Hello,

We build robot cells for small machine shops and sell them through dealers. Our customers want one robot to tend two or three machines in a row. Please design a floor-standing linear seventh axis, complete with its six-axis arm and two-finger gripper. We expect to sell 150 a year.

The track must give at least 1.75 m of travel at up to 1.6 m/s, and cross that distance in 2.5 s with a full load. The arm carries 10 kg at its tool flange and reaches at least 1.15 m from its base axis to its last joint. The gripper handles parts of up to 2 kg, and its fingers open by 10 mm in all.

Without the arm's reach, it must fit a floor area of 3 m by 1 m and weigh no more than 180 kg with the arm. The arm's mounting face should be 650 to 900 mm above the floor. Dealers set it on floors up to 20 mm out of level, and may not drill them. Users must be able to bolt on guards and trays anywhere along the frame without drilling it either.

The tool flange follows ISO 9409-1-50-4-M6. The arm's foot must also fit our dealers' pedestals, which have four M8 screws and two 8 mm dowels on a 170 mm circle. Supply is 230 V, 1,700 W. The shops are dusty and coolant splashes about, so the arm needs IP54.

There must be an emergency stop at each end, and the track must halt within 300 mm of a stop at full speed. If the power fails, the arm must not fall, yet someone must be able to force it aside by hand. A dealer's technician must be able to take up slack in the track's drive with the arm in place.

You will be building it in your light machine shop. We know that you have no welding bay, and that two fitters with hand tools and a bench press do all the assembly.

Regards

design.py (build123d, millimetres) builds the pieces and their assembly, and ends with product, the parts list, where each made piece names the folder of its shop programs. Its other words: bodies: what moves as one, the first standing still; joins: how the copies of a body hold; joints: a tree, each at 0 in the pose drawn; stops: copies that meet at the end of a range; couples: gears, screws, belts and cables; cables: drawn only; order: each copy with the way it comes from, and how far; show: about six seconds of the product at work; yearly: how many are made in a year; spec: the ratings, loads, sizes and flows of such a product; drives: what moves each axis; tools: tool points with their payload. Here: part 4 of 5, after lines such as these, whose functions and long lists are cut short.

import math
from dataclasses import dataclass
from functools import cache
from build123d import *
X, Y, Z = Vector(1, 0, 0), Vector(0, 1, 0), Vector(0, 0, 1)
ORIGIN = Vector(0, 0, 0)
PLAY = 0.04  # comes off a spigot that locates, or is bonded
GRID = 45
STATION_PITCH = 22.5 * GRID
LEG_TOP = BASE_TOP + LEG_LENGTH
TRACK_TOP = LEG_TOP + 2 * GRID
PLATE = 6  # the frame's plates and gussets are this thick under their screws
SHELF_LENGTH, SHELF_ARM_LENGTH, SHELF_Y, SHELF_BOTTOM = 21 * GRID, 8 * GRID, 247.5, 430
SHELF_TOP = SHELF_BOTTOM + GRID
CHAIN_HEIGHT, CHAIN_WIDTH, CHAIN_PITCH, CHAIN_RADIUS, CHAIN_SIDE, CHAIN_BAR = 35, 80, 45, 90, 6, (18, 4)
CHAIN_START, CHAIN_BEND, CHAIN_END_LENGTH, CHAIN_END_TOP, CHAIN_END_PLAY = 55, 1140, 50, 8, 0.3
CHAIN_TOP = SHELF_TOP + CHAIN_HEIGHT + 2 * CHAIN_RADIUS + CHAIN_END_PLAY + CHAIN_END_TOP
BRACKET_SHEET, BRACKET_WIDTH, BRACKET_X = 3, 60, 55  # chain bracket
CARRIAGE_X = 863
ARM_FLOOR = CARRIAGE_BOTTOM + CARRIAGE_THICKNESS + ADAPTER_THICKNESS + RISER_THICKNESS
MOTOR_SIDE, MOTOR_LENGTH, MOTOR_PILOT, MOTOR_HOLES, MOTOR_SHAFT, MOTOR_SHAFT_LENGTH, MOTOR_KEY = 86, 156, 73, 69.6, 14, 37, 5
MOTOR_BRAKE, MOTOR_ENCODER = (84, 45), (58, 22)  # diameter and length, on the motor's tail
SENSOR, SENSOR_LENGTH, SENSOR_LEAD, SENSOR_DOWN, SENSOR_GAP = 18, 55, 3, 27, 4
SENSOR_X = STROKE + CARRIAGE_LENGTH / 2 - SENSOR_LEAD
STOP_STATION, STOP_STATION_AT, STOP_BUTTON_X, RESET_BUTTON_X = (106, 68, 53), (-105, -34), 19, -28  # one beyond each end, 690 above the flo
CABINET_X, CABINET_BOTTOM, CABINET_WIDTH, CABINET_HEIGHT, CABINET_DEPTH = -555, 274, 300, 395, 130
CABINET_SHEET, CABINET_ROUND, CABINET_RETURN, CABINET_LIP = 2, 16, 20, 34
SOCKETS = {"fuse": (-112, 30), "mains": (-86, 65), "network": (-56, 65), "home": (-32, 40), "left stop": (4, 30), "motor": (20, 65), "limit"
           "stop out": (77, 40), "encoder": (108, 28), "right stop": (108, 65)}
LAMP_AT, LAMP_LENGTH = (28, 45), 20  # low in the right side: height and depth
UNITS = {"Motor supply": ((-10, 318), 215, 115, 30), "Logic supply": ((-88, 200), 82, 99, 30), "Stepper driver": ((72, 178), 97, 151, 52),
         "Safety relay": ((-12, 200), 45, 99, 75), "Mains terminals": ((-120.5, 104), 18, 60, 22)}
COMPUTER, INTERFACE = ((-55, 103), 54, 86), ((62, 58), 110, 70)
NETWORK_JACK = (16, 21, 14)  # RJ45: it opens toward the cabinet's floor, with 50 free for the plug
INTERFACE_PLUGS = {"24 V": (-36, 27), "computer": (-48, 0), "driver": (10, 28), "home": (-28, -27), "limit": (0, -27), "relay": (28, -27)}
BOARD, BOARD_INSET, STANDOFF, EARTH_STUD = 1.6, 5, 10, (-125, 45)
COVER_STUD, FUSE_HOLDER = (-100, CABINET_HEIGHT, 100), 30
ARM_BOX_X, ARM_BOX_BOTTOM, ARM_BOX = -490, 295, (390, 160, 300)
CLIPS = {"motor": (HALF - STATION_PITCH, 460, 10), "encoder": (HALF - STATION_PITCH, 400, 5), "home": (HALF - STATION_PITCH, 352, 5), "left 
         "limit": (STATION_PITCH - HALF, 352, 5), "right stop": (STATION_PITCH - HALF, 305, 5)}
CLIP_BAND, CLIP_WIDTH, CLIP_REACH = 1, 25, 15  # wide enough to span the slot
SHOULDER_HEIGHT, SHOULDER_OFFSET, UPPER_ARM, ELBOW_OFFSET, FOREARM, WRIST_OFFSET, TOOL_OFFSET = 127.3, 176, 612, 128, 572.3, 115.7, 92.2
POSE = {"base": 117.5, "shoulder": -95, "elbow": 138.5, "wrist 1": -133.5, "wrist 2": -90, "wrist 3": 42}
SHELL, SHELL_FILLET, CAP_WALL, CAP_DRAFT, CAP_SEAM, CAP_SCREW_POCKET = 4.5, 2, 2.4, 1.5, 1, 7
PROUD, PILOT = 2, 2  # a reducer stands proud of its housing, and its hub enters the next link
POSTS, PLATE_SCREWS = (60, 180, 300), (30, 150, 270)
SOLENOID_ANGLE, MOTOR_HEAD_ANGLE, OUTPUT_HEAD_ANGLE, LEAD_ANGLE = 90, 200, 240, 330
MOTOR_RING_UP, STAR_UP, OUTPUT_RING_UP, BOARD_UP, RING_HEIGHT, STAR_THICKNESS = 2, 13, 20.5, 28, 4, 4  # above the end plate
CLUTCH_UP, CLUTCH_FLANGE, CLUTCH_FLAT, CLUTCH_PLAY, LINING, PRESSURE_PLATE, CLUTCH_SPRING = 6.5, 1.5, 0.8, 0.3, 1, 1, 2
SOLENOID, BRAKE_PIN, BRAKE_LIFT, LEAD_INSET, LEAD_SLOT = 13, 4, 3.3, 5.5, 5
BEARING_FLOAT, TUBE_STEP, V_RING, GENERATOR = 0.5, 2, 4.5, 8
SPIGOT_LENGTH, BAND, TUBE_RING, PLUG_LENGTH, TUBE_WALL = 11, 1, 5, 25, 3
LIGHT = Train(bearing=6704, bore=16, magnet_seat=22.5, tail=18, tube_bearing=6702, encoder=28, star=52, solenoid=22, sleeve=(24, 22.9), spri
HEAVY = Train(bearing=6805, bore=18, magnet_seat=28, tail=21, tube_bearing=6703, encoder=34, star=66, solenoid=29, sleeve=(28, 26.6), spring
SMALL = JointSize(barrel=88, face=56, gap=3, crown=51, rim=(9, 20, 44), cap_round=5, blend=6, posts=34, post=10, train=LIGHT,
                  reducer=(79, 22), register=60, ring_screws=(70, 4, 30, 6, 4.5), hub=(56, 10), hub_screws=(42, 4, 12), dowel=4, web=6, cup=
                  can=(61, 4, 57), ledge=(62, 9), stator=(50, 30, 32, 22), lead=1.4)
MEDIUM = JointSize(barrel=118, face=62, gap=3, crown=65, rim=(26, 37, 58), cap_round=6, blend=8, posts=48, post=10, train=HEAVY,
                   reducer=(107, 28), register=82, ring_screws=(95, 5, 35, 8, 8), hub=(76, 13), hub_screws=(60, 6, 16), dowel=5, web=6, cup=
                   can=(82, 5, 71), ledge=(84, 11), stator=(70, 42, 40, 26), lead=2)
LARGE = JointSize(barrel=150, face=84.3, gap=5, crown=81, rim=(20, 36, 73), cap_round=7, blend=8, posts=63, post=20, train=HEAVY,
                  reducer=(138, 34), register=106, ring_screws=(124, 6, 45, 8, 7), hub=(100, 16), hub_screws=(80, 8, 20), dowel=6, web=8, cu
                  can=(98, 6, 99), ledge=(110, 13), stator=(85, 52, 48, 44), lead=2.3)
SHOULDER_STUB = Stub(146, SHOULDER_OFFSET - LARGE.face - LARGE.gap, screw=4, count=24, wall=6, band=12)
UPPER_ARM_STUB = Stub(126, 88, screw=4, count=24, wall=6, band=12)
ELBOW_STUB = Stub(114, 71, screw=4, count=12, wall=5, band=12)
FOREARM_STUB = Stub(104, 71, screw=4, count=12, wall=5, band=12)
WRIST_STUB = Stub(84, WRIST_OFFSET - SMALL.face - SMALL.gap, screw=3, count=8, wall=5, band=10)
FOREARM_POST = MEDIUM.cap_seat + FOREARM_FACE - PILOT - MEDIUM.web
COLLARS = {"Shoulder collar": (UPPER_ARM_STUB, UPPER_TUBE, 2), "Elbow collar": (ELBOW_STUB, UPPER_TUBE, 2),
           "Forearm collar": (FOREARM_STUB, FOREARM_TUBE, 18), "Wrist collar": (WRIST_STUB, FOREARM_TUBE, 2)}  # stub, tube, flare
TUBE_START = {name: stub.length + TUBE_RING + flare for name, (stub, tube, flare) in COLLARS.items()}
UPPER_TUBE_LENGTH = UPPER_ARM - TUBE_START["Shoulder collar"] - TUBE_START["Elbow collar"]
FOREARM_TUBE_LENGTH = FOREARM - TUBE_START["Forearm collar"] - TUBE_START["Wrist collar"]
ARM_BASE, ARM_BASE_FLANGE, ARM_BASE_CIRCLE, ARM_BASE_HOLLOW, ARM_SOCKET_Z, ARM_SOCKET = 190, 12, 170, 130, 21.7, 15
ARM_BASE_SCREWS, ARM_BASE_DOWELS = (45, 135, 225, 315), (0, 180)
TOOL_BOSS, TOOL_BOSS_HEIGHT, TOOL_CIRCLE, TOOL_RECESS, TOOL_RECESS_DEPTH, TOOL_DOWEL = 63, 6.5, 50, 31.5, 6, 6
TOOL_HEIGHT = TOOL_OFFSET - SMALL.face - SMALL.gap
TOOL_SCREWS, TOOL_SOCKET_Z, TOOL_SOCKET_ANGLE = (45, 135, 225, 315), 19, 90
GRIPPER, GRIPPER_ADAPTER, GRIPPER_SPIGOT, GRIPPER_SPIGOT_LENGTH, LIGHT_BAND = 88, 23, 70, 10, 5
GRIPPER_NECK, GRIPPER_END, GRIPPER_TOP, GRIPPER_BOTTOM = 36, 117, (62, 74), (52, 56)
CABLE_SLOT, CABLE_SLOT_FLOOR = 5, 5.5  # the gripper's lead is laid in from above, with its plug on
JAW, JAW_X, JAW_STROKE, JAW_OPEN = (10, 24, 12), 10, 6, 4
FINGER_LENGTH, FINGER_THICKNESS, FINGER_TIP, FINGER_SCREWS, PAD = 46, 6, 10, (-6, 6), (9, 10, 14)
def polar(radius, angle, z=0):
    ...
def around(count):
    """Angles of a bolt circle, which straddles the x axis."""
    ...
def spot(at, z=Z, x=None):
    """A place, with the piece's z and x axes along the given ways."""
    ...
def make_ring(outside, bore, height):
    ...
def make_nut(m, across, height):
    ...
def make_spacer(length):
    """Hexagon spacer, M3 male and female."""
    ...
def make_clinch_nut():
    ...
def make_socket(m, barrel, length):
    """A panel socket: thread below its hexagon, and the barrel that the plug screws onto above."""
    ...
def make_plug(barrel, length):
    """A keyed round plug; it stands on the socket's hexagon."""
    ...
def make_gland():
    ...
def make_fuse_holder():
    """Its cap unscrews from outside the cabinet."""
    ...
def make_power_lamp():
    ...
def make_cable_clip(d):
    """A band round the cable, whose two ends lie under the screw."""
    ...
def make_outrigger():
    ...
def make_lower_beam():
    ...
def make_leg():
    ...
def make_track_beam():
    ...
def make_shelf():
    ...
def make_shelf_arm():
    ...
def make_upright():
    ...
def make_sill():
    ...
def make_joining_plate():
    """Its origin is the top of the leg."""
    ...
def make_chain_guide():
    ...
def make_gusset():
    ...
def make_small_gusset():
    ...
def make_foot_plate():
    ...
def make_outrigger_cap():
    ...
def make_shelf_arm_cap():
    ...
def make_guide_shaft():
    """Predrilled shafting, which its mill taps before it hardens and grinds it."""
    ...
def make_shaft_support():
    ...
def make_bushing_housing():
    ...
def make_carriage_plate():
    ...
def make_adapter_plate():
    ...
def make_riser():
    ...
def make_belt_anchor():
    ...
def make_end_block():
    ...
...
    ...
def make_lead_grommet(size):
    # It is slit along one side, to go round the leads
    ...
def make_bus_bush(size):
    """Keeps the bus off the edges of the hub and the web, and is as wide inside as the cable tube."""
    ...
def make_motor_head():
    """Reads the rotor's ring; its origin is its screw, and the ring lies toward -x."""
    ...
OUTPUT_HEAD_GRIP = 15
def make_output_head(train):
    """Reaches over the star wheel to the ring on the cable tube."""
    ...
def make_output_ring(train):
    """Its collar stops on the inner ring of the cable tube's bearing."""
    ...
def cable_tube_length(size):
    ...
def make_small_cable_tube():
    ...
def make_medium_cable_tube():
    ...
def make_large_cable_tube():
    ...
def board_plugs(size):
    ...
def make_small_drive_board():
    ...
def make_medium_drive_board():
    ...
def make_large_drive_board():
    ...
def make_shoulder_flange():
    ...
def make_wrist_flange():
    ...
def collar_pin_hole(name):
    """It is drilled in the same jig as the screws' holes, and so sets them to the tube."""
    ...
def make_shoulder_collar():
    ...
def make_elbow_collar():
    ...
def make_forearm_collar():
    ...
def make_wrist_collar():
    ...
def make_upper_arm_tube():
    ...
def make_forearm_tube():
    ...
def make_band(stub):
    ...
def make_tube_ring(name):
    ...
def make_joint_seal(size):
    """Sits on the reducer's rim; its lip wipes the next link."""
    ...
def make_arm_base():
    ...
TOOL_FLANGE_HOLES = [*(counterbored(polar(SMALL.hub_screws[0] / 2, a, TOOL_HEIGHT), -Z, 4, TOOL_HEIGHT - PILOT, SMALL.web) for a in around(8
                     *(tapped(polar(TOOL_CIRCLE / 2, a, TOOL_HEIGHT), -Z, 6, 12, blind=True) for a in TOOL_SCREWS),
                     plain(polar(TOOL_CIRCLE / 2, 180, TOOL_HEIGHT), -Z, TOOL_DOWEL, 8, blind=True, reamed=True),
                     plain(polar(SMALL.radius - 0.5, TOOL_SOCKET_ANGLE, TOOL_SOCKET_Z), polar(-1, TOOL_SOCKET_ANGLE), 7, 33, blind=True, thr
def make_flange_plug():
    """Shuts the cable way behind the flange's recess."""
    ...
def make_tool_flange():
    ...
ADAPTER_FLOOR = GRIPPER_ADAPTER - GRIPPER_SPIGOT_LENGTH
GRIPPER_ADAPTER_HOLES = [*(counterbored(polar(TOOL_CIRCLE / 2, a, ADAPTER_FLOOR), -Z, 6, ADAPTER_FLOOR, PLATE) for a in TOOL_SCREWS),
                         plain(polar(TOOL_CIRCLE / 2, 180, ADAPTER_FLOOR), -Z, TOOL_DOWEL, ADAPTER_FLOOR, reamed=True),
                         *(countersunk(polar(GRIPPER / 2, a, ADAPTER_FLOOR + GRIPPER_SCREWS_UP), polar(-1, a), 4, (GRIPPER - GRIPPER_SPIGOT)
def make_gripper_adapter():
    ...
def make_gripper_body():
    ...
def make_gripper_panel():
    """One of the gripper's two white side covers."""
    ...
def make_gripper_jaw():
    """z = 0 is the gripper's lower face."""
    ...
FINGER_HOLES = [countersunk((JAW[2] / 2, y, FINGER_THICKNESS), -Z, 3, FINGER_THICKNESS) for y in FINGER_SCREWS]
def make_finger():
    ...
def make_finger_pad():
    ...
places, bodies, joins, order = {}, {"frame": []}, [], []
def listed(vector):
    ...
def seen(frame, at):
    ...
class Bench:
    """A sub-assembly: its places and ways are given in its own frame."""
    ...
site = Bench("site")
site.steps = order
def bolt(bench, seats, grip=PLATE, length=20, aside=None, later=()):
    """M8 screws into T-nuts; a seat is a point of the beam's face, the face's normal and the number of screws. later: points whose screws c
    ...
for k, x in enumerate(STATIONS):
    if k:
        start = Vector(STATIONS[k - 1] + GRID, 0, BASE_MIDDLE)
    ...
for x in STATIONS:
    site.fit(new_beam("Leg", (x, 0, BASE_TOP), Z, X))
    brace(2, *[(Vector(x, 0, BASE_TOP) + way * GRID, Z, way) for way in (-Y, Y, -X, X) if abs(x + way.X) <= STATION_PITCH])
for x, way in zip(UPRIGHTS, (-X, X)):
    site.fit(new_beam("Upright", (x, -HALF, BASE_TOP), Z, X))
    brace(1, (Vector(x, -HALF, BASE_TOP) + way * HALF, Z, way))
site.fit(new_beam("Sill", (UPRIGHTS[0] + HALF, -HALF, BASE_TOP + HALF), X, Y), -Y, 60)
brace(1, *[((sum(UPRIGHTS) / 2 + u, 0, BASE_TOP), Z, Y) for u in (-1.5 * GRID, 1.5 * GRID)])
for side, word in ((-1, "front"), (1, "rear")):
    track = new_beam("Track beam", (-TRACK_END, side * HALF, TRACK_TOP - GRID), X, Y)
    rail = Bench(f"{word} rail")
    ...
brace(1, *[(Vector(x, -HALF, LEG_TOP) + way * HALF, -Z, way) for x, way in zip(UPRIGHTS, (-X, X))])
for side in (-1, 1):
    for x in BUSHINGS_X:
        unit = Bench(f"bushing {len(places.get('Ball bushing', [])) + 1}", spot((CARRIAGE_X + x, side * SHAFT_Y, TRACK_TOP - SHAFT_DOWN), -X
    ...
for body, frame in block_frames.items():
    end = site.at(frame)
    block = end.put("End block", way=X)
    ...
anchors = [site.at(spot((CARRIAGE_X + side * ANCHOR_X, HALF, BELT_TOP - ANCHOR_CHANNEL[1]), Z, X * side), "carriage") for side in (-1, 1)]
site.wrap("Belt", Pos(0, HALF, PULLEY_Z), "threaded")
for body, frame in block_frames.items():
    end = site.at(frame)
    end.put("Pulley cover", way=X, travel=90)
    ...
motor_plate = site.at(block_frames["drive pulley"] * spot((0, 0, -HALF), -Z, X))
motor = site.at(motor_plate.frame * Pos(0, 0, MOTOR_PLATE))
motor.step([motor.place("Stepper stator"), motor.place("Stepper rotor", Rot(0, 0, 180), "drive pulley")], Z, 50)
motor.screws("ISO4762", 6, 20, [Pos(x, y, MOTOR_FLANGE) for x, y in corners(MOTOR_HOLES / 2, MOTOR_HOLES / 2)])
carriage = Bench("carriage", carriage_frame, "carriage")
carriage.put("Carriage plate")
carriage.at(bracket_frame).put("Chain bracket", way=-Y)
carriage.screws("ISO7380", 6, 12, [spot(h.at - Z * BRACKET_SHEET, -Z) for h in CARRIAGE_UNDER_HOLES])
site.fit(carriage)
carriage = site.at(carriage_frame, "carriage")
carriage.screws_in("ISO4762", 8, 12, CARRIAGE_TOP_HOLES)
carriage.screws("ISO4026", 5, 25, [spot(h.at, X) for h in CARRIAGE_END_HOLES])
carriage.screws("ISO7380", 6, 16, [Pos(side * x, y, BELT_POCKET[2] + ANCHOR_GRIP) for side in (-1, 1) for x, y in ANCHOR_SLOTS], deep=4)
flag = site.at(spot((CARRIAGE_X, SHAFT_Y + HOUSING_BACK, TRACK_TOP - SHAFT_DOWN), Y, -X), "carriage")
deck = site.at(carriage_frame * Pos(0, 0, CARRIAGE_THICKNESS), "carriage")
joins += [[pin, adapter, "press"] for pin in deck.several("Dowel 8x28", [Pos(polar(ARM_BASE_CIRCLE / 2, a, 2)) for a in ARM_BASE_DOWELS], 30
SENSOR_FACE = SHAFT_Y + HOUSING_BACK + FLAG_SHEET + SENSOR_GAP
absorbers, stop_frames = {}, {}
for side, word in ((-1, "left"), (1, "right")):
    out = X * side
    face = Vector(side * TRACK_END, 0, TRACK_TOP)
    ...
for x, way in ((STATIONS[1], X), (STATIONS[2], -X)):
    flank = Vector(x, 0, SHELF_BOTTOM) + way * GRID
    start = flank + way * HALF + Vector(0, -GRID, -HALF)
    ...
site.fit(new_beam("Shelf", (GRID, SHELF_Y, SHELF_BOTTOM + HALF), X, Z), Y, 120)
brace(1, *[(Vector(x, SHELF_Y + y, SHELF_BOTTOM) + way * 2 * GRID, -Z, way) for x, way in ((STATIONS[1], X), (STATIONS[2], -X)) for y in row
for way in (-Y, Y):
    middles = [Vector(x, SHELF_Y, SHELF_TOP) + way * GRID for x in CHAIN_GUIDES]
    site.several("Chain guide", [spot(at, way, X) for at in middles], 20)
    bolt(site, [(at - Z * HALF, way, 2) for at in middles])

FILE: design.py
chain_frame = Pos(CHAIN_BEND, SHELF_Y, SHELF_TOP + CHAIN_HEIGHT / 2 + CHAIN_RADIUS)
chain_end = Pos(CARRIAGE_X + BRACKET_X, SHELF_Y, CHAIN_TOP)
site.step([site.place("Drag chain", chain_frame), site.place("Chain end", chain_end, "carriage")], X, CHAIN_BEND)
bolt(site, [(seen(chain_frame, at - Z * PLATE), Z, 1) for at in CHAIN_FIXED_SCREWS])
site.at(chain_end, "carriage").screws("ISO7380", 6, 10, [Pos(h.at + Z * BRACKET_SHEET) for h in CHAIN_END_HOLES])


def earth(bench, sheet, where):
    """A stud in the sheet, whose toothed washer bites through the coat."""
    point = bench.at(bench.frame * where)
    joins.append([point.put("Earth stud", way=-Z, travel=15), sheet, "press"])
    for piece, height in (("Earth lock washer", 0), ("Earth lug", 0.5), ("Earth nut", 1.3)):
        point.put(piece, Pos(0, 0, CABINET_SHEET + height), travel=15)


PORTS = {"network": ("Network socket", "Network plug"), "motor": ("Motor socket", "Motor plug"), "encoder": ("Encoder socket", "Encoder plug"),
         "home": ("Panel socket", "Plug"), "limit": ("Panel socket", "Plug"), "stop out": ("Link socket", "Link plug"),
         "left stop": ("Stop socket", "Yellow plug"), "right stop": ("Stop socket", "Yellow plug")}
PLUG_LENGTHS = {"Plug": 36, "Network plug": 36, "Encoder plug": 36, "Link plug": 36, "Motor plug": 76, "Yellow plug": 64, "Arm plug": 45, "Tool plug": 18}
cabinet = Bench("controller", spot((CABINET_X, -GRID, CABINET_BOTTOM), -Y, X))
chassis = cabinet.put("Controller chassis")
inserts = cabinet.several("Clinch nut", [spot((x, y, CHASSIS_DEPTH - CABINET_SHEET), -Z) for x, y in COVER_SCREWS], 5)
inserts += cabinet.step([cabinet.place("Standoff", Pos(board[0]) * Pos(at)) for board in (COMPUTER, INTERFACE) for at in board_screws(board)], -Z, 15)
joins += [[insert, chassis, "press"] for insert in inserts]
earth(cabinet, chassis, Pos(EARTH_STUD))
for name, (x, z) in SOCKETS.items():
    cabinet.put(PORTS[name][0] if name in PORTS else {"mains": "Gland", "fuse": "Fuse holder"}[name], spot((x, 0, z), -Y, X), -Y, FUSE_HOLDER + 2)
    cabinet.put("Panel nut", spot((x, CABINET_SHEET, z), Y, X), Y, FUSE_HOLDER if name == "fuse" else 10)
lamp = Vector(CABINET_WIDTH / 2, *LAMP_AT)
cabinet.put("Power lamp", spot(lamp, X, Y), X, LAMP_LENGTH + 2)
cabinet.put("Panel nut", spot(lamp - X * CABINET_SHEET, -X, Y), -X, LAMP_LENGTH)
for piece, board in (("Computer", COMPUTER), ("Interface board", INTERFACE)):
    cabinet.put(piece, Pos(*board[0], STANDOFF), travel=CABINET_DEPTH)
    cabinet.screws("ISO7380", 3, 6, [Pos(*board[0], STANDOFF + BOARD) * Pos(at) for at in board_screws(board)])
for name in UNITS:
    cabinet.put(name, Pos(*UNITS[name][0], CABINET_SHEET), travel=CABINET_DEPTH)
    cabinet.screws("ISO7380", 4, 8, [Pos(UNITS[name][0]) * spot(at, -Z) for at in unit_screws(name)])
site.fit(cabinet, -Y, 40)
bolt(site, [(seen(cabinet.frame, at), -Y, 1) for at in HANGING_SCREWS], CABINET_SHEET, 16)
front = site.at(cabinet.frame)
cover = Bench("controller cover", cabinet.frame)
earth(cover, cover.put("Controller cover"), spot(COVER_STUD, -Y, X))
front.fit(cover, travel=CABINET_DEPTH)
front.screws("ISO7380", 4, 8, [Pos(x, y, CABINET_DEPTH) for x, y in COVER_SCREWS])
for name, (socket, piece) in PORTS.items():
    front.put(piece, spot((SOCKETS[name][0], 0, SOCKETS[name][1]), -Y), -Y, 15)
arm_box = Vector(ARM_BOX_X, 0, ARM_BOX_BOTTOM)
site.put("Arm control box", Pos(arm_box), Y)
bolt(site, [(arm_box + at - Y * PLATE, Y, 1) for at in ARM_BOX_SCREWS])
WALL_PLUGS = [Vector(x, 520, MAINS_PLUG / 2) for x in (-660, -570)]
site.several("Mains plug", [spot(at, Y, X) for at in WALL_PLUGS], 20)
for x, z, d in CLIPS.values():
    seat = Vector(x, GRID, z + CLIP_REACH)
    site.put(f"Cable clip {d}", spot(seat, Y, Z), Y, 15)
    bolt(site, [(seat, Y, 1)], 2 * CLIP_BAND, 16)

# The arm's axes
side_way = polar(1, POSE["base"])


def pitched(angle):
    """The way in the arm's plane, so many degrees below the level."""
    return Z.cross(side_way).rotate(Axis(ORIGIN, -side_way), angle)


upper_way, fore_way = pitched(POSE["shoulder"]), pitched(POSE["shoulder"] + POSE["elbow"])
wrist_way = pitched(POSE["shoulder"] + POSE["elbow"] + POSE["wrist 1"] + 90)
tool_way = side_way.rotate(Axis(ORIGIN, -wrist_way), POSE["wrist 2"])
jaw_way = wrist_way.rotate(Axis(ORIGIN, -tool_way), POSE["wrist 3"])

base_at = Vector(CARRIAGE_X, 0, ARM_FLOOR + SHOULDER_HEIGHT)
shoulder_at = base_at + side_way * SHOULDER_OFFSET
elbow_at = shoulder_at + upper_way * UPPER_ARM
forearm_at = elbow_at - side_way * ELBOW_OFFSET
wrist_1_at = forearm_at + fore_way * FOREARM
wrist_2_at = wrist_1_at + side_way * WRIST_OFFSET
wrist_3_at = wrist_2_at + wrist_way * WRIST_OFFSET
SIZE_NAMES = {SMALL: "Small", MEDIUM: "Medium", LARGE: "Large"}
modules = {}


def build_joint(name, size, housing_piece, at, cap_way, stub_way, output_way, body, output_body):
    """One joint, from its housing to its drive board."""
    word, train, rotor_body = SIZE_NAMES[size], size.train, f"{name} rotor"
    kind = "Small" if train is LIGHT else "Large"
    joint = Bench(f"{name} joint", spot(at, cap_way, stub_way), body)
    joint.size, joint.inner, joint.output_body = size, joint.frame * Pos(0, 0, size.front), output_body
    joint.output = spot(at, cap_way, output_way) * Pos(0, 0, size.front)
    joint.mount = joint.output * spot((0, 0, PROUD - size.gap), -Z, X)
    inside, turning, output = joint.at(joint.inner), joint.at(joint.inner, rotor_body), joint.at(joint.output, output_body)
    joint.housing = joint.put(housing_piece)
    # The motor is built on the press, where the front bearing and the wave generator go on while the shaft's tail stands on the anvil
    motor = Bench(f"{name} motor can", joint.inner, body)
    can, joint.stator = motor.put(f"{word} motor can"), motor.put(f"{word} stator", travel=60)
    rotor = Bench(f"{name} rotor", joint.inner, rotor_body)
    shaft, joint.rotor = rotor.put(f"{word} rotor shaft"), rotor.put(f"{word} magnet rotor", travel=90)
    rear = rotor.bearing(train.bearing, Pos(0, 0, size.rear_bearing), Z, rotor_body, body)
    motor.fit(rotor, Z, size.can[2])
    front = motor.bearing(train.bearing, Pos(0, 0, size.front_bearing), -Z, rotor_body, body)
    joint.generator = motor.put(f"{word} wave generator", way=-Z, travel=20, body=rotor_body)
    inside.fit(motor, -Z, size.deck + STAR_UP + 10)
    plate = inside.put(f"{word} end plate", travel=70)
    inside.screws_in("ISO4762", 3, 12 if train is LIGHT else 14, end_plate_holes(size))
    motor_ring = turning.put(f"{kind} motor encoder ring", Pos(0, 0, size.deck + MOTOR_RING_UP), travel=60)
    grommet = inside.put(f"{kind} lead grommet", Pos(lead_hole(size)), travel=60)
    joint.brake_at = Pos(polar(train.solenoid, SOLENOID_ANGLE, size.deck))
    joint.brake = inside.step([inside.place("Brake solenoid", joint.brake_at), inside.place("Brake pin", joint.brake_at, f"{name} brake pin")], Z, 60)
    motor_head, output_head = head_screws(size)
    inside.put("Motor encoder head", Pos(motor_head) * Rot(0, 0, MOTOR_HEAD_ANGLE), travel=60)
    inside.screws("ISO4762", 3, 12, [Pos(motor_head + Z * (MOTOR_RING_UP + RING_HEIGHT))])
    clutch = Bench(f"{name} clutch", joint.inner * Pos(0, 0, size.deck), rotor_body)
    sleeve = clutch.put(f"{kind} clutch hub")
    upper, star, lower, washer, spring, clip = (clutch.put(piece, Pos(0, 0, z), -Z, 15, on_body) for piece, z, on_body in (
        (f"{kind} friction washer", STAR_UP + STAR_THICKNESS, None), (f"{kind} star wheel", STAR_UP, f"{name} star wheel"), (f"{kind} friction washer", STAR_UP - LINING, None),
        (f"{kind} pressure plate", PRESSURE_PLATE_UP, None), ("Medium clutch spring" if name == "base" else f"{word} clutch spring", PRESSURE_PLATE_UP - CLUTCH_SPRING, None), (f"{kind} clutch ring", CLUTCH_RING_UP, None)))
    joint.clutch = [lower, star]
    # The clutch is pressed on while the housing's front is still open, with the shaft's nose on the anvil
    inside.fit(clutch, Z, 60)
    # The dowel is pressed into the bare reducer, with the anvil inside the cup, against the hub's back
    gear = Bench(f"{name} reducer", joint.output, output_body)
    ring, hub = gear.step([gear.at(joint.inner, body).place(f"{word} reducer ring"), gear.place(f"{word} reducer output")], Z, 0)
    dowel = gear.put(f"Dowel {size.dowel}x{2 * size.dowel}", Pos(size.hub_screws[0] / 2, 0, -size.gap - size.dowel), -Z, 10)
    joint.hub, tube = hub, gear.put(f"{word} cable tube", Pos(0, 0, TUBE_STEP - size.gap), travel=size.reducer[1] + 5)
    v_ring = gear.put(f"{kind} inner seal", Pos(0, 0, size.generator), travel=cable_tube_length(size))
    inside.fit(gear, -Z, cable_tube_length(size) + 5)
    circle, m, length, count, sunk = size.ring_screws
    inside.several(f"Cap screw M{m}x{length}", [spot(polar(circle / 2, a, sunk), -Z) for a in around(count)], length + sunk + 2)
    seal = inside.put(f"{word} joint seal", way=-Z, travel=15)
    steady = inside.bearing(train.tube_bearing, Pos(0, 0, size.deck + TUBE_BEARING_UP), Z, output_body, rotor_body)
    output_ring = output.put(f"{kind} output encoder ring", Pos(0, 0, size.deck + OUTPUT_RING_UP), travel=50)
    inside.put(f"{kind} output encoder head", Pos(output_head) * Rot(0, 0, OUTPUT_HEAD_ANGLE), travel=60)
    inside.screws("ISO4762", 3, 20, [Pos(output_head + Z * OUTPUT_HEAD_GRIP)])
    inside.several("Board spacer", [Pos(polar(size.posts, a, size.deck)) for a in POSTS], 60)
    inside.put(f"{word} drive board", Pos(0, 0, size.deck + BOARD_UP))
    inside.several(f"{word} cap spacer", [Pos(polar(size.posts, a, size.deck + BOARD_UP + BOARD)) for a in POSTS], 30)
    joins.extend([[joint.stator, can, "glue"], [joint.rotor, shaft, "glue"], [front[0], shaft, "press"], [rear[0], shaft, "press"], [front[1], can, "glue"],
                  [joint.generator, shaft, "press"], [motor_ring, shaft, "glue"], [sleeve, shaft, "press"], [upper, sleeve, "glue"], [lower, washer, "glue"], [clip, sleeve, "snap"],
                  [tube, hub, "glue"], [v_ring, tube, "press"], [steady[0], tube, "glue"], [steady[1], sleeve, "glue"], [output_ring, tube, "glue"],
                  [dowel, hub, "press"], [seal, ring, "press"], [grommet, plate, "press"]])
    modules[name] = joint
    return joint


def screw_to_hub(bench, joint, web, standard="ISO4762"):
    circle, m, length = joint.size.hub_screws
    bench = bench.at(joint.mount, joint.output_body)
    bench.screws(standard, m, length, [Pos(polar(circle / 2, a, PILOT + joint.size.web)) for a in around(8)])
    joins.append([bench.put("Small bus bush" if joint.size is SMALL else "Large bus bush", travel=15), web, "press"])


def add_flange(joint, piece, standard="ISO4762"):
    screw_to_hub(joint, joint, joint.at(joint.mount, joint.output_body).put(piece, travel=15), standard)


def close_stub(housing, stub, band):
    """The radial screws, and the rubber band over them."""
    bench = site.at(housing.frame, housing.body)
    bench.screws_in("ISO10642", stub.screw, 4 + 2 * stub.screw, stub_holes(stub), SCREW_SUNK)
    bench.wrap(band, spot((stub.length - stub.band, 0, 0), X, Y), "opened")  # it waits on the stub, and is rolled over the screws


def build_tube(piece, length, body, ends):
    """A tube with a collar bonded into each end."""
    bench = Bench(piece.lower(), body=body)
    mounts = [housing.frame * spot((COLLARS[name][0].length, 0, 0), -X, Y) for name, housing in ends]
    tube = bench.at(ends[0][1].frame).put(piece, spot((TUBE_START[ends[0][0]], 0, 0), X, Y))
    for (name, housing), mount in zip(ends, mounts):
        collar = bench.at(mount).put(name)
        hole = collar_pin_hole(name)
        pin = bench.at(mount).put("Dowel 4x8", spot(hole.at + hole.along * (8 - TUBE_WALL), -hole.along), -hole.along, 10)
        joins.extend([[collar, tube, "glue"], [pin, collar, "press"], [bench.at(mount).put(f"{name} ring", travel=20), collar, "press"]])
    return bench


base = build_joint("base", LARGE, "Shoulder housing", base_at, Z, side_way, X, "shoulder link", "carriage")
shoulder = build_joint("shoulder", LARGE, "Upper arm housing", shoulder_at, side_way, upper_way, Z, "upper arm", "shoulder link")
elbow = build_joint("elbow", MEDIUM, "Elbow housing", elbow_at, side_way, -upper_way, fore_way, "upper arm", "forearm")
wrist_1 = build_joint("wrist 1", SMALL, "Wrist housing", wrist_1_at, -side_way, -fore_way, wrist_way, "forearm", "wrist 1 link")
wrist_2 = build_joint("wrist 2", SMALL, "Wrist housing", wrist_2_at, -wrist_way, -side_way, tool_way, "wrist 1 link", "wrist 2 link")
wrist_3 = build_joint("wrist 3", SMALL, "Wrist housing", wrist_3_at, -tool_way, -wrist_way, jaw_way, "wrist 2 link", "tool")
forearm = site.at(spot(forearm_at, -side_way, fore_way), "forearm")

floor_frame = Pos(CARRIAGE_X, 0, ARM_FLOOR)
screw_to_hub(base, base, base.at(floor_frame, "carriage").put("Arm base", way=-Z, travel=15))
arm_socket = spot((0, LARGE.radius, ARM_SOCKET_Z), Y, X)
base.at(floor_frame, "carriage").put("Arm socket", arm_socket, Y, 15)
site.fit(base, Z, 30)
for a in ARM_BASE_SCREWS:
    site.at(floor_frame, "carriage").screws("ISO4762", 8, 30, [Pos(polar(ARM_BASE_CIRCLE / 2, a, ARM_BASE_FLANGE))], aside=polar(60, a))
site.at(floor_frame, "carriage").put("Arm plug", arm_socket, Y, 15)
add_flange(shoulder, "Shoulder flange", "ISO10642")
site.fit(shoulder, side_way, 30)
close_stub(base, SHOULDER_STUB, "Shoulder band")
site.fit(build_tube("Upper arm tube", UPPER_TUBE_LENGTH, "upper arm", [("Shoulder collar", shoulder), ("Elbow collar", elbow)]), upper_way, 30)
close_stub(shoulder, UPPER_ARM_STUB, "Upper arm band")
site.fit(elbow, upper_way, 30)
close_stub(elbow, ELBOW_STUB, "Elbow band")
forearm.housing = forearm.put("Forearm housing", travel=20)
screw_to_hub(site, elbow, forearm.housing)
forearm.several("Long cap spacer", [Pos(polar(MEDIUM.posts, a, FOREARM_FLOOR)) for a in POSTS], 130)
site.fit(build_tube("Forearm tube", FOREARM_TUBE_LENGTH, "forearm", [("Forearm collar", forearm), ("Wrist collar", wrist_1)]), fore_way, 30)
close_stub(forearm, FOREARM_STUB, "Forearm band")
add_flange(wrist_1, "Wrist flange")
add_flange(wrist_2, "Wrist flange")
for joint, way in ((wrist_1, fore_way), (wrist_2, side_way), (wrist_3, wrist_way)):
    site.fit(joint, way, 30)
    close_stub(joint, WRIST_STUB, "Wrist band")
for joint, size in (*((joint, joint.size) for joint in modules.values()), (forearm, MEDIUM)):
    lid = site.at(joint.frame, joint.body)
    joins.append([lid.put(f"{SIZE_NAMES[size]} cap gasket", travel=70), joint.housing, "glue"])
    lid.put(f"{SIZE_NAMES[size]} cap", travel=70)
    lid.screws("ISO7380", 3, 8, [Pos(polar(size.posts, a, size.cap_seat + CAP_WALL)) for a in POSTS], size.crown - size.cap_seat)

# Tool flange and gripper
flange = site.at(wrist_3.mount, "tool")
tool_flange = flange.put("Tool flange", travel=15)
flange.screws_in("ISO4762", 4, SMALL.hub_screws[2], TOOL_FLANGE_HOLES)
joins.append([flange.put("Flange plug", travel=15), tool_flange, "press"])
tool_socket = spot(polar(SMALL.radius - 0.5, TOOL_SOCKET_ANGLE, TOOL_SOCKET_Z), polar(1, TOOL_SOCKET_ANGLE), Z)
flange.several("Tool socket", [tool_socket], 12)
hand = site.at(wrist_3.mount * Pos(0, 0, TOOL_HEIGHT), "tool")
joins.append([hand.put("Dowel 6x12", Pos(-TOOL_CIRCLE / 2, 0, -6), travel=10), tool_flange, "press"])
gripper_adapter = hand.put("Gripper adapter", travel=15)
joins.append([hand.put("Dowel 6x12", Pos(-TOOL_CIRCLE / 2, 0, ADAPTER_FLOOR - 6), travel=20), gripper_adapter, "press"])
hand.screws_in("ISO4762", 6, 16, GRIPPER_ADAPTER_HOLES, deep=GRIPPER_SPIGOT_LENGTH)
jaw_frames = {"finger 1": Pos(JAW_X, 0, GRIPPER_END), "finger 2": Rot(0, 0, 180) * Pos(JAW_X, 0, GRIPPER_END)}
hand.step([hand.place("Gripper body"), hand.place("Gripper light band", Pos(0, 0, GRIPPER_ADAPTER)), *(hand.place("Gripper panel", Rot(0, 0, a)) for a in (0, 180)),
           *(hand.place("Gripper jaw", frame, body) for body, frame in jaw_frames.items())], Z, 20)
hand.screws_in("ISO10642", 4, 16, GRIPPER_ADAPTER_HOLES, SCREW_SUNK)
for body, frame in jaw_frames.items():
    tip = Bench(body, hand.frame * frame * spot((JAW[0] / 2, 0, 0.5), X, Z), body)
    joins.append([tip.put("Finger"), tip.put("Finger pad", Pos(FINGER_LENGTH, 0, 0), -Z, 10), "glue"])
    site.at(tip.frame).fit(tip, Z, 15)
    site.at(tip.frame, body).screws_in("ISO10642", 3, 12, FINGER_HOLES)
flange.several("Tool plug", [tool_socket], 12)

# ---------------------------------------------------------------- cables

cables = []


def on(bench, *points):
    """Corners of a cable's way that move with this bench's body."""
    return [(bench.body, seen(bench.frame, point)) for point in points]


def lay(d, way, radius=None, finish="black rubber"):
    """Straight runs between the corners, which are rounded to three diameters or more."""
    points = [point for body, point in way]
    runs = [b - a for a, b in zip(points, points[1:])]
    needs = [0, *((radius or 3 * d) * math.tan(math.radians(a.get_angle(b)) / 2) for a, b in zip(runs, runs[1:])), 0]
    shares = [min(1, run.length / (needs[k] + needs[k + 1] + 1e-9)) for k, run in enumerate(runs)]
    through = []
    for k, (body, point) in enumerate(way):
        near = range(max(k - 1, 0), min(k + 1, len(runs)))
        for j in near:
            at = point + runs[j].normalized() * needs[k] * min(shares[i] for i in near) * (1 if j == k else -1)
            if not through or (at - Vector(through[-1][1])).length > d / 8:
                through.append([body, listed(at), listed(runs[j].normalized())])
    cables.append({"d": d, "finish": finish, "through": through})


def under(name):
    """Where a cable leaves the controller."""
    x, z = SOCKETS[name]
    return seen(cabinet.frame, (x, -PLUG_LENGTHS[PORTS[name][1]] if name in PORTS else 0, z))


def hanging(start, z):
    return [start, (start.X, start.Y, z)]


def to_arm_box(port, z):
    return hanging(arm_box + Vector(*ARM_BOX_PORTS[port], -60 if port == "arm" else -15), z)[::-1]


def clipped(name):
    """Outward across the back of a leg, through its clip."""
    x, z, d = CLIPS[name]
    return [(x + math.copysign(1, x) * run, GRID + CLIP_BAND + d / 2, z) for run in (-60, -CLIP_WIDTH / 2, CLIP_WIDTH / 2, 100)]


def to_sensor(side):
    """Up behind the joining plate."""
    tail, turn, z = SENSOR_FACE + SENSOR_LENGTH, side * (STATION_PITCH + 75), TRACK_TOP - SENSOR_DOWN
    return [(turn, 110, LEG_TOP - 100), (side * SENSOR_X, tail + 15, LEG_TOP), (side * SENSOR_X, tail + 15, z), (side * SENSOR_X, tail, z)]


def to_stop_station(side):
    return hanging(seen(stop_frames[side], (0, 0, 32)) - Z * STOP_STATION[1] / 2, 480)[::-1]


motor_lead = seen(motor.frame, (0, 0, MOTOR_LENGTH - 20)) - Z * MOTOR_SIDE / 2
lay(10, on(site, *hanging(under("motor"), 120), (-660, -190, 5), (-790, -285, 5), (-905, -135, 5), (-890, 75, 5), (-790, 125, 5), (-590, 170, 15), (-520, 320, 15),
           (-720, 340, 5), (-860, 260, 5), (-850, 115, 60), (-860, 100, 200), (-925, 100, 330), *clipped("motor"), *hanging(motor_lead, 560)[::-1]), 110)
encoder_lead = seen(motor.frame, (0, 0, MOTOR_LENGTH + MOTOR_BRAKE[1] + MOTOR_ENCODER[1] / 2)) - Z * MOTOR_ENCODER[0] / 2
lay(5, on(site, *hanging(under("encoder"), 110), (-480, -40, 3), (-560, 100, 38), (-760, 150, 30), (-872, 125, 90), (-880, 112, 210), (-925, 85, 330), *clipped("encoder"),
          *hanging(encoder_lead, 540)[::-1]), 60)
lay(5, on(site, *hanging(under("home"), 170), (-600, -110, 20), (-650, -255, 13), (-770, -170, 13), (-735, -15, 3), (-830, 70, 13), (-845, 75, 200), (-890, 62, 330),
          *clipped("home"), *to_sensor(-1)), 60)
lay(5, on(site, *hanging(under("limit"), 130), (-570, -60, 3), (-520, 190, 13), (560, 200, 3), (770, 150, 200), (870, 150, 320), *clipped("limit"), *to_sensor(1)), 80)
lay(5, on(site, *hanging(under("left stop"), 60), (-600, 20, 25), (-700, 90, 20), (-885, 135, 25), (-895, 105, 250), *clipped("left stop"), *to_stop_station(-1)), 40)
lay(5, on(site, *hanging(under("right stop"), 50), (-430, 60, 20), (-380, 210, 22), (560, 212, 3), (778, 160, 195), (875, 140, 295), *clipped("right stop"), *to_stop_station(1)), 40)
lay(5, on(site, *hanging(under("stop out"), 70), *to_arm_box("stop", 70)), 40)
lay(5, on(site, *hanging(under("network"), 140), (-590, -70, 30), *to_arm_box("network", 50)), 50)
lay(8, on(site, WALL_PLUGS[1], WALL_PLUGS[1] - Y * 90, (-560, 250, 25), *to_arm_box("mains", 110)), 70)
chain_low, chain_high = chain_frame.position.Z - CHAIN_RADIUS, chain_frame.position.Z + CHAIN_RADIUS
arm_plug = seen(floor_frame * arm_socket, (0, 0, PLUG_LENGTHS["Arm plug"]))
riding = site.at(body="carriage")
lay(10, on(site, *to_arm_box("arm", 130)[::-1], (-450, 240, 15), (-600, 170, 5), (-485, 35, 5), (-350, 30, 5), (-220, 125, 5), (-105, 295, 15), (-85, 280, 215),
           (-45, SHELF_Y, 290), (-45, SHELF_Y, chain_low), (CHAIN_BEND + CHAIN_RADIUS, SHELF_Y, chain_low), (CHAIN_BEND + CHAIN_RADIUS, SHELF_Y, chain_high))
    + on(riding, (CHAIN_MOVING_END, SHELF_Y, chain_high), (CARRIAGE_X, SHELF_Y, chain_high), (CARRIAGE_X, SHELF_Y, arm_plug.Z), arm_plug), CHAIN_RADIUS)

# Inside the controller: single cores for mains and earth, sheathed cables for the rest
WIRING_LEVEL = 100


def terminal(name, shift):
    (x, y), width, height, depth = UNITS[name]
    return [(x + shift, y - height / 2 + 4, z) for z in (depth + CABINET_SHEET - 8, WIRING_LEVEL)]


def on_board(board, at):
    return [(board[0][0] + at[0], board[0][1] + at[1], z) for z in (STANDOFF + BOARD + 3, WIRING_LEVEL)]


def header(name):
    return on_board(INTERFACE, INTERFACE_PLUGS[name])


def behind(name):
    x, z = SOCKETS[name]
    return [(x, 10, z), (x, 52, z), (x, 52, WIRING_LEVEL)]


def fuse_tag(shift):
    x, z = SOCKETS["fuse"]
    return [(x + shift, FUSE_HOLDER, z), (x + shift, FUSE_HOLDER + 10, z), (x + shift, FUSE_HOLDER + 10, WIRING_LEVEL)]


inlet, cord_end = SOCKETS["mains"], Vector(terminal("Mains terminals", 0)[0])
earth_lug = [(EARTH_STUD[0] + 5.5, EARTH_STUD[1], z) for z in (CABINET_SHEET + 1, WIRING_LEVEL)]
cover_lug = [Vector(COVER_STUD) + Vector(5.5, -drop, 0) for drop in (CABINET_SHEET + 1, 30)] + [(40, 280, WIRING_LEVEL + 15), (-125, 180, WIRING_LEVEL + 15)]  # with slack to open it
lamp_tail = [lamp - X * LAMP_LENGTH, lamp - X * (LAMP_LENGTH + 10), (lamp.X - LAMP_LENGTH - 10, lamp.Y, WIRING_LEVEL)]
lay(8, on(site, WALL_PLUGS[0], WALL_PLUGS[0] - Y * 90, (-690, 200, 25), (-680, -70, 20), *hanging(under("mains"), 140)[::-1])
    + on(cabinet, (inlet[0], 24, inlet[1]), cord_end - Y * 16, cord_end), 40)
WIRES = [(terminal("Mains terminals", 3.5), fuse_tag(3), 2.5, "brown"), (fuse_tag(-3), terminal("Logic supply", -32), 2.5, "brown"),
         (terminal("Mains terminals", 0), terminal("Logic supply", -26), 2.5, "blue"),
         (terminal("Mains terminals", -3.5), earth_lug, 2.5, "green"), (earth_lug, terminal("Logic supply", -20), 2.5, "green"), (earth_lug, cover_lug, 2.5, "green"),
         (terminal("Logic supply", -32), terminal("Safety relay", 15), 2.5, "brown"), (terminal("Safety relay", 9), terminal("Motor supply", -92), 2.5, "brown"),
         (terminal("Logic supply", -26), terminal("Motor supply", -83), 2.5, "blue"), (terminal("Logic supply", -20), terminal("Motor supply", -74), 2.5, "green"),
         (terminal("Motor supply", 40), terminal("Stepper driver", -30), 4, "red"),
         (terminal("Logic supply", 26), terminal("Safety relay", -15), 3, "blue"), (terminal("Logic supply", 14), header("24 V"), 3, "blue"),
         (header("driver"), terminal("Stepper driver", 25), 3, "grey"), (header("relay"), terminal("Safety relay", 3), 3, "grey"),
         (terminal("Logic supply", 4), on_board(COMPUTER, (-23, -20)), 3, "red"), (header("computer"), on_board(COMPUTER, (23, 20)), 3, "grey"),
         (terminal("Safety relay", -6), terminal("Stepper driver", 35), 3, "blue"), (behind("encoder"), terminal("Stepper driver", 10), 4, "grey"),
         (behind("motor"), terminal("Stepper driver", -10), 4, "black"), (behind("home"), header("home"), 3, "grey"), (behind("limit"), header("limit"), 3, "grey"),
         (behind("left stop"), terminal("Safety relay", -12), 3, "yellow"), (behind("right stop"), terminal("Safety relay", -9), 3, "yellow"),
         (behind("stop out"), terminal("Safety relay", -3), 3, "yellow"), (lamp_tail, terminal("Logic supply", 20), 3, "blue")]
for start, end, d, colour in WIRES:
    lay(d, on(cabinet, *start, *end[::-1]), finish=f"{colour} plastic")
port, jack = SOCKETS["network"], Vector(COMPUTER[0][0], COMPUTER[0][1] - COMPUTER[2] / 2, STANDOFF + NETWORK_JACK[2] / 2)
lay(4, on(cabinet, (port[0], 10, port[1]), (port[0], 24, port[1]), (jack.X, 24, jack.Z), jack + Y * 14), finish="grey plastic")

# Inside the arm: a bus of 48 V and RS-485 from board to board, and the leads of each joint's motor, brake and encoders
# The bus is a bundle of loose cores that twist in each cable tube: a signal pair, and one pair of 1.5 mm2 beyond the elbow and two pairs before it
BUS, WRIST_BUS, SIGNAL_LEAD = 7, 5, 1.2
PLUG_HEIGHT, PAST_FLAT = {LIGHT: 9, HEAVY: 11}, {LIGHT: 4.5, HEAVY: 6.5}  # where the leads run over a board, and beside it


def inside(joint):
    return site.at(joint.inner, joint.body)


def at_plug(joint, name):
    return Vector(*board_plugs(joint.size)[name], joint.size.deck + BOARD_UP + BOARD + PLUG_HEIGHT[joint.size.train])


def down_the_shaft(joint, outlet="shaft bus"):
    """From the board through the cable tube; it twists along the tube's length."""
    plug = at_plug(joint, outlet)
    return on(inside(joint), plug, (0, 0, plug.Z)) + on(site.at(joint.inner, joint.output_body), (0, 0, -joint.size.gap))


def down_the_stub(joint):
    """From the board over its flat edge, and down beside the motor to the stub's axis."""
    plug, x = at_plug(joint, "stub bus"), joint.size.flat + PAST_FLAT[joint.size.train]
    return on(inside(joint), plug, (x, plug.Y / 2, plug.Z), (x, 0, -joint.size.front))


lay(BUS, down_the_shaft(base) + on(site.at(floor_frame, "carriage"), (0, 0, 6), (0, 31, 6), (0, 49, ARM_SOCKET_Z), (0, LARGE.radius - 9, ARM_SOCKET_Z)))
for first, second, d in ((shoulder, base, BUS), (wrist_1, wrist_2, WRIST_BUS), (wrist_2, wrist_3, WRIST_BUS)):
    lay(d, down_the_shaft(first) + down_the_stub(second)[::-1])
lay(BUS, down_the_stub(shoulder) + down_the_stub(elbow)[::-1])
lay(WRIST_BUS, down_the_shaft(elbow) + on(forearm, ORIGIN) + down_the_stub(wrist_1)[::-1])
lay(3, down_the_shaft(wrist_3, "shaft signal") + on(flange, (0, 0, TOOL_SOCKET_Z), polar(SMALL.radius - 8.5, TOOL_SOCKET_ANGLE, TOOL_SOCKET_Z)))
for joint in modules.values():
    size, top = joint.size, at_plug(joint, "motor").Z
    exit_radius, edge = size.stator[0] / 2 - LEAD_INSET, (size.flat + 1.5 * size.lead) / math.cos(math.radians(LEAD_ANGLE))
    corners_up = [(exit_radius, size.stator[2] + size.stator[3]), (exit_radius, size.deck + 8.5), (edge, size.deck + 8.5), (edge, top)]
    for k, colour in enumerate(("red", "yellow", "blue"), -1):
        beside = polar(k * (size.lead + 0.05), LEAD_ANGLE + 90)
        lay(size.lead, on(inside(joint), *(polar(r, LEAD_ANGLE, z) + beside for r, z in corners_up), at_plug(joint, "motor") + Y * k * 3), finish=f"{colour} plastic")
    leads = [*(("brake", SOLENOID_ANGLE, size.train.solenoid + SOLENOID / 2, 8, shift, colour) for shift, colour in ((-1, "red"), (1, "black"))),
             ("motor encoder", MOTOR_HEAD_ANGLE, size.train.encoder / 2 + 12.5, 4, 0, "grey"), ("output encoder", OUTPUT_HEAD_ANGLE, size.train.star / 2 + 11, OUTPUT_RING_UP, 0, "grey")]
    for name, angle, start, up, shift, colour in leads:
        rim, plug = deck_radius(size) + 1, at_plug(joint, name) - Z * (PLUG_HEIGHT[size.train] - 5)
        corners_up = [(start, size.deck + up), (rim, size.deck + up + 5), (rim, plug.Z)]
        lay(SIGNAL_LEAD, on(inside(joint), *(polar(r, angle, z) + X * shift for r, z in corners_up), plug + X * shift), finish=f"{colour} plastic")

# The gripper's cable loops from the tool plug into the adapter
loop = [(SMALL.radius - 0.5 + PLUG_LENGTHS["Tool plug"], TOOL_SOCKET_Z), (78, TOOL_SOCKET_Z), (78, TOOL_HEIGHT + 14), (62, TOOL_HEIGHT + 14), (52, TOOL_HEIGHT + CABLE_SLOT_FLOOR + 2),
        (4, TOOL_HEIGHT + CABLE_SLOT_FLOOR + 2), (-4, TOOL_HEIGHT + ADAPTER_FLOOR)]
lay(4, on(flange, *(polar(r, TOOL_SOCKET_ANGLE, z) for r, z in loop)))

def copies(name, piece):
    return [place * piece for place in places[name]]


if __name__ == "__main__":
    assembly = Compound(children=[
        *copies("Outrigger", make_outrigger()),  # Outrigger
        *copies("Lower beam", make_lower_beam()),  # Lower beam
        *copies("Leg", make_leg()),  # Leg
        *copies("Track beam", make_track_beam()),  # Track beam
        *copies("Shelf", make_shelf()),  # Shelf
        *copies("Shelf arm", make_shelf_arm()),  # Shelf arm
        *copies("Upright", make_upright()),  # Upright
        *copies("Sill", make_sill()),  # Sill
        *copies("Shaft support", make_shaft_support()),  # Shaft support
        *copies("Joining plate", make_joining_plate()),  # Joining plate
        *copies("Chain guide", make_chain_guide()),  # Chain guide
        *copies("Carriage plate", make_carriage_plate()),  # Carriage plate
        *copies("Adapter plate", make_adapter_plate()),  # Adapter plate
        *copies("Riser", make_riser()),  # Riser
        *copies("End block", make_end_block()),  # End block
        *copies("Motor plate", make_motor_plate()),  # Motor plate
        *copies("End stop", make_end_stop()),  # End stop
        *copies("Gusset", make_gusset()),  # Gusset
        *copies("Small gusset", make_small_gusset()),  # Small gusset
        *copies("Foot plate", make_foot_plate()),  # Foot plate
        *copies("Bushing housing", make_bushing_housing()),  # Bushing housing
        *copies("Outrigger cap", make_outrigger_cap()),  # Outrigger cap
        *copies("Shelf arm cap", make_shelf_arm_cap()),  # Shelf arm cap
        *copies("Guide shaft", make_guide_shaft()),  # Guide shaft
        *copies("Belt anchor", make_belt_anchor()),  # Belt anchor
        *copies("Pulley", make_pulley()),  # Pulley
        *copies("Pulley flange", make_pulley_flange()),  # Pulley flange
        *copies("Pulley shaft", make_pulley_shaft()),  # Pulley shaft
        *copies("Bearing cover", make_bearing_cover()),  # Bearing cover
        *copies("Pulley cover", make_pulley_cover()),  # Pulley cover
        *copies("Chain bracket", make_chain_bracket()),  # Chain bracket
        *copies("Sensor bracket", make_sensor_bracket()),  # Sensor bracket
        *copies("Sensor flag", make_sensor_flag()),  # Sensor flag
        *copies("Controller chassis", make_controller_chassis()),  # Controller chassis
        *copies("Controller cover", make_controller_cover()),  # Controller cover
        *copies("Interface board", make_interface_board()),  # Interface board
        *copies("Shoulder housing", make_shoulder_housing()),  # Shoulder housing
        *copies("Upper arm housing", make_upper_arm_housing()),  # Upper arm housing
        *copies("Elbow housing", make_elbow_housing()),  # Elbow housing
        *copies("Forearm housing", make_forearm_housing()),  # Forearm housing
        *copies("Wrist housing", make_wrist_housing()),  # Wrist housing
        *copies("Arm base", make_arm_base()),  # Arm base
        *copies("Tool flange", make_tool_flange()),  # Tool flange
        *copies("Shoulder flange", make_shoulder_flange()),  # Shoulder flange
        *copies("Wrist flange", make_wrist_flange()),  # Wrist flange
        *copies("Shoulder collar", make_shoulder_collar()),  # Shoulder collar
        *copies("Elbow collar", make_elbow_collar()),  # Elbow collar
        *copies("Forearm collar", make_forearm_collar()),  # Forearm collar
        *copies("Wrist collar", make_wrist_collar()),  # Wrist collar
        *copies("Upper arm tube", make_upper_arm_tube()),  # Upper arm tube
        *copies("Forearm tube", make_forearm_tube()),  # Forearm tube
        *copies("Finger", make_finger()),  # Finger
        *copies("Gripper adapter", make_gripper_adapter()),  # Gripper adapter
        *copies("Small cap", make_small_cap()),  # Small cap
        *copies("Small motor can", make_small_motor_can()),  # Small motor can
        *copies("Small end plate", make_small_end_plate()),  # Small end plate
        *copies("Small rotor shaft", make_small_rotor_shaft()),  # Small rotor shaft
        *copies("Small cable tube", make_small_cable_tube()),  # Small cable tube
        *copies("Small drive board", make_small_drive_board()),  # Small drive board
        *copies("Small reducer ring", make_reducer_ring(SMALL)),  # Small reducer ring
        *copies("Small reducer output", make_reducer_output(SMALL)),  # Small reducer output
        *copies("Small wave generator", make_wave_generator(SMALL)),  # Small wave generator
        *copies("Small stator", make_stator(SMALL)),  # Small stator
        *copies("Small magnet rotor", make_magnet_rotor(SMALL)),  # Small magnet rotor
        *copies("Small joint seal", make_joint_seal(SMALL)),  # Small joint seal
        *copies("Small cap gasket", make_cap_gasket(SMALL)),  # Small cap gasket
        *copies("Small cap spacer", make_spacer(SMALL.post)),  # Small cap spacer
        *copies("Small clutch spring", make_clutch_spring(LIGHT)),  # Small clutch spring
        *copies("Medium cap", make_medium_cap()),  # Medium cap
        *copies("Medium motor can", make_medium_motor_can()),  # Medium motor can
        *copies("Medium end plate", make_medium_end_plate()),  # Medium end plate
        *copies("Medium rotor shaft", make_medium_rotor_shaft()),  # Medium rotor shaft
        *copies("Medium cable tube", make_medium_cable_tube()),  # Medium cable tube
        *copies("Medium drive board", make_medium_drive_board()),  # Medium drive board
        *copies("Medium reducer ring", make_reducer_ring(MEDIUM)),  # Medium reducer ring
        *copies("Medium reducer output", make_reducer_output(MEDIUM)),  # Medium reducer output
        *copies("Medium wave generator", make_wave_generator(MEDIUM)),  # Medium wave generator
        *copies("Medium stator", make_stator(MEDIUM)),  # Medium stator
        *copies("Medium magnet rotor", make_magnet_rotor(MEDIUM)),  # Medium magnet rotor
        *copies("Medium joint seal", make_joint_seal(MEDIUM)),  # Medium joint seal
        *copies("Medium cap gasket", make_cap_gasket(MEDIUM)),  # Medium cap gasket
        *copies("Medium cap spacer", make_spacer(MEDIUM.post)),  # Medium cap spacer
        *copies("Medium clutch spring", make_clutch_spring(HEAVY)),  # Medium clutch spring
        *copies("Large cap", make_large_cap()),  # Large cap
        *copies("Large motor can", make_large_motor_can()),  # Large motor can
        *copies("Large end plate", make_large_end_plate()),  # Large end plate
        *copies("Large rotor shaft", make_large_rotor_shaft()),  # Large rotor shaft
        *copies("Large cable tube", make_large_cable_tube()),  # Large cable tube
        *copies("Large drive board", make_large_drive_board()),  # Large drive board
        *copies("Large reducer ring", make_reducer_ring(LARGE)),  # Large reducer ring
        *copies("Large reducer output", make_reducer_output(LARGE)),  # Large reducer output
        *copies("Large wave generator", make_wave_generator(LARGE)),  # Large wave generator
        *copies("Large stator", make_stator(LARGE)),  # Large stator
        *copies("Large magnet rotor", make_magnet_rotor(LARGE)),  # Large magnet rotor
        *copies("Large joint seal", make_joint_seal(LARGE)),  # Large joint seal
        *copies("Large cap gasket", make_cap_gasket(LARGE)),  # Large cap gasket
        *copies("Large cap spacer", make_spacer(LARGE.post)),  # Large cap spacer
        *copies("Large clutch spring", make_clutch_spring(HEAVY)),  # Large clutch spring
        *copies("Board spacer", make_spacer(BOARD_UP)),  # Board spacer
        *copies("Long cap spacer", make_spacer(FOREARM_POST)),  # Long cap spacer
        *copies("Small star wheel", make_small_star_wheel()),  # Small star wheel
        *copies("Small clutch hub", make_small_clutch_hub()),  # Small clutch hub
        *copies("Small pressure plate", make_small_pressure_plate()),  # Small pressure plate
        *copies("Small friction washer", make_lining(LIGHT)),  # Small friction washer
        *copies("Small clutch ring", make_snap_ring(LIGHT.spring, LIGHT.sleeve[1])),  # Small clutch ring
        *copies("Small inner seal", make_v_ring(LIGHT)),  # Small inner seal
        *copies("Small motor encoder ring", make_ring(LIGHT.encoder, LIGHT.ring_seat, RING_HEIGHT)),  # Small motor encoder ring
        *copies("Small output encoder ring", make_output_ring(LIGHT)),  # Small output encoder ring
        *copies("Small output encoder head", make_output_head(LIGHT)),  # Small output encoder head
        *copies("Large star wheel", make_large_star_wheel()),  # Large star wheel
        *copies("Large clutch hub", make_large_clutch_hub()),  # Large clutch hub
        *copies("Large pressure plate", make_large_pressure_plate()),  # Large pressure plate
        *copies("Large friction washer", make_lining(HEAVY)),  # Large friction washer
        *copies("Large clutch ring", make_snap_ring(HEAVY.spring, HEAVY.sleeve[1])),  # Large clutch ring
        *copies("Large inner seal", make_v_ring(HEAVY)),  # Large inner seal
        *copies("Large motor encoder ring", make_ring(HEAVY.encoder, HEAVY.ring_seat, RING_HEIGHT)),  # Large motor encoder ring
        *copies("Large output encoder ring", make_output_ring(HEAVY)),  # Large output encoder ring
        *copies("Large output encoder head", make_output_head(HEAVY)),  # Large output encoder head
        *copies("Motor encoder head", make_motor_head()),  # Motor encoder head
        *copies("Brake solenoid", make_solenoid()),  # Brake solenoid
        *copies("Brake pin", make_brake_pin()),  # Brake pin
        *copies("Small lead grommet", make_lead_grommet(SMALL)),  # Small lead grommet
        *copies("Small bus bush", make_bus_bush(SMALL)),  # Small bus bush
        *copies("Large lead grommet", make_lead_grommet(LARGE)),  # Large lead grommet
        *copies("Large bus bush", make_bus_bush(LARGE)),  # Large bus bush
        *copies("Flange plug", make_flange_plug()),  # Flange plug
        *copies("Cable clip 5", make_cable_clip(5)),  # Cable clip 5
        *copies("Cable clip 10", make_cable_clip(10)),  # Cable clip 10
        *copies("Fuse holder", make_fuse_holder()),  # Fuse holder
        *copies("Power lamp", make_power_lamp()),  # Power lamp
        *copies("Shoulder band", make_band(SHOULDER_STUB)),  # Shoulder band
        *copies("Upper arm band", make_band(UPPER_ARM_STUB)),  # Upper arm band
        *copies("Elbow band", make_band(ELBOW_STUB)),  # Elbow band
        *copies("Forearm band", make_band(FOREARM_STUB)),  # Forearm band
        *copies("Wrist band", make_band(WRIST_STUB)),  # Wrist band
        *copies("Shoulder collar ring", make_tube_ring("Shoulder collar")),  # Shoulder collar ring
        *copies("Elbow collar ring", make_tube_ring("Elbow collar")),  # Elbow collar ring
        *copies("Forearm collar ring", make_tube_ring("Forearm collar")),  # Forearm collar ring
        *copies("Wrist collar ring", make_tube_ring("Wrist collar")),  # Wrist collar ring
        *copies("Gripper body", make_gripper_body()),  # Gripper body
        *copies("Gripper light band", make_ring(GRIPPER - 1, GRIPPER_SPIGOT - PLAY, LIGHT_BAND)),  # Gripper light band
        *copies("Gripper panel", make_gripper_panel()),  # Gripper panel
        *copies("Gripper jaw", make_gripper_jaw()),  # Gripper jaw
        *copies("Finger pad", make_finger_pad()),  # Finger pad
        *copies("Tool socket", make_socket(8, 8, 8)),  # Tool socket
        *copies("Tool plug", make_plug(8, PLUG_LENGTHS["Tool plug"])),  # Tool plug
        *copies("Arm socket", make_socket(12, ARM_SOCKET, 9)),  # Arm socket
        *copies("Panel socket", make_socket(SOCKET_THREAD, 12, 10)),  # Panel socket
        *copies("Network socket", make_socket(SOCKET_THREAD, 12, 10)),  # Network socket
        *copies("Motor socket", make_socket(SOCKET_THREAD, 12, 10)),  # Motor socket
        *copies("Encoder socket", make_socket(SOCKET_THREAD, 12, 10)),  # Encoder socket
        *copies("Stop socket", make_socket(SOCKET_THREAD, 12, 10)),  # Stop socket
        *copies("Link socket", make_socket(SOCKET_THREAD, 12, 10)),  # Link socket
        *copies("Plug", make_plug(12, PLUG_LENGTHS["Plug"])),  # Plug
        *copies("Network plug", make_plug(12, PLUG_LENGTHS["Network plug"])),  # Network plug
        *copies("Encoder plug", make_plug(12, PLUG_LENGTHS["Encoder plug"])),  # Encoder plug
        *copies("Link plug", make_plug(12, PLUG_LENGTHS["Link plug"])),  # Link plug
        *copies("Arm plug", make_plug(ARM_SOCKET, PLUG_LENGTHS["Arm plug"])),  # Arm plug
        *copies("Motor plug", make_plug(12, PLUG_LENGTHS["Motor plug"])),  # Motor plug
        *copies("Yellow plug", make_plug(12, PLUG_LENGTHS["Yellow plug"])),  # Yellow plug
        *copies("Gland", make_gland()),  # Gland
        *copies("Panel nut", make_nut(SOCKET_THREAD, 20, 4)),  # Panel nut
        *copies("Clinch nut", make_clinch_nut()),  # Clinch nut
        *copies("Standoff", make_ring(STANDOFF_HOLE, 3, STANDOFF)),  # Standoff
        *copies("Motor supply", make_unit("Motor supply")),  # Motor supply
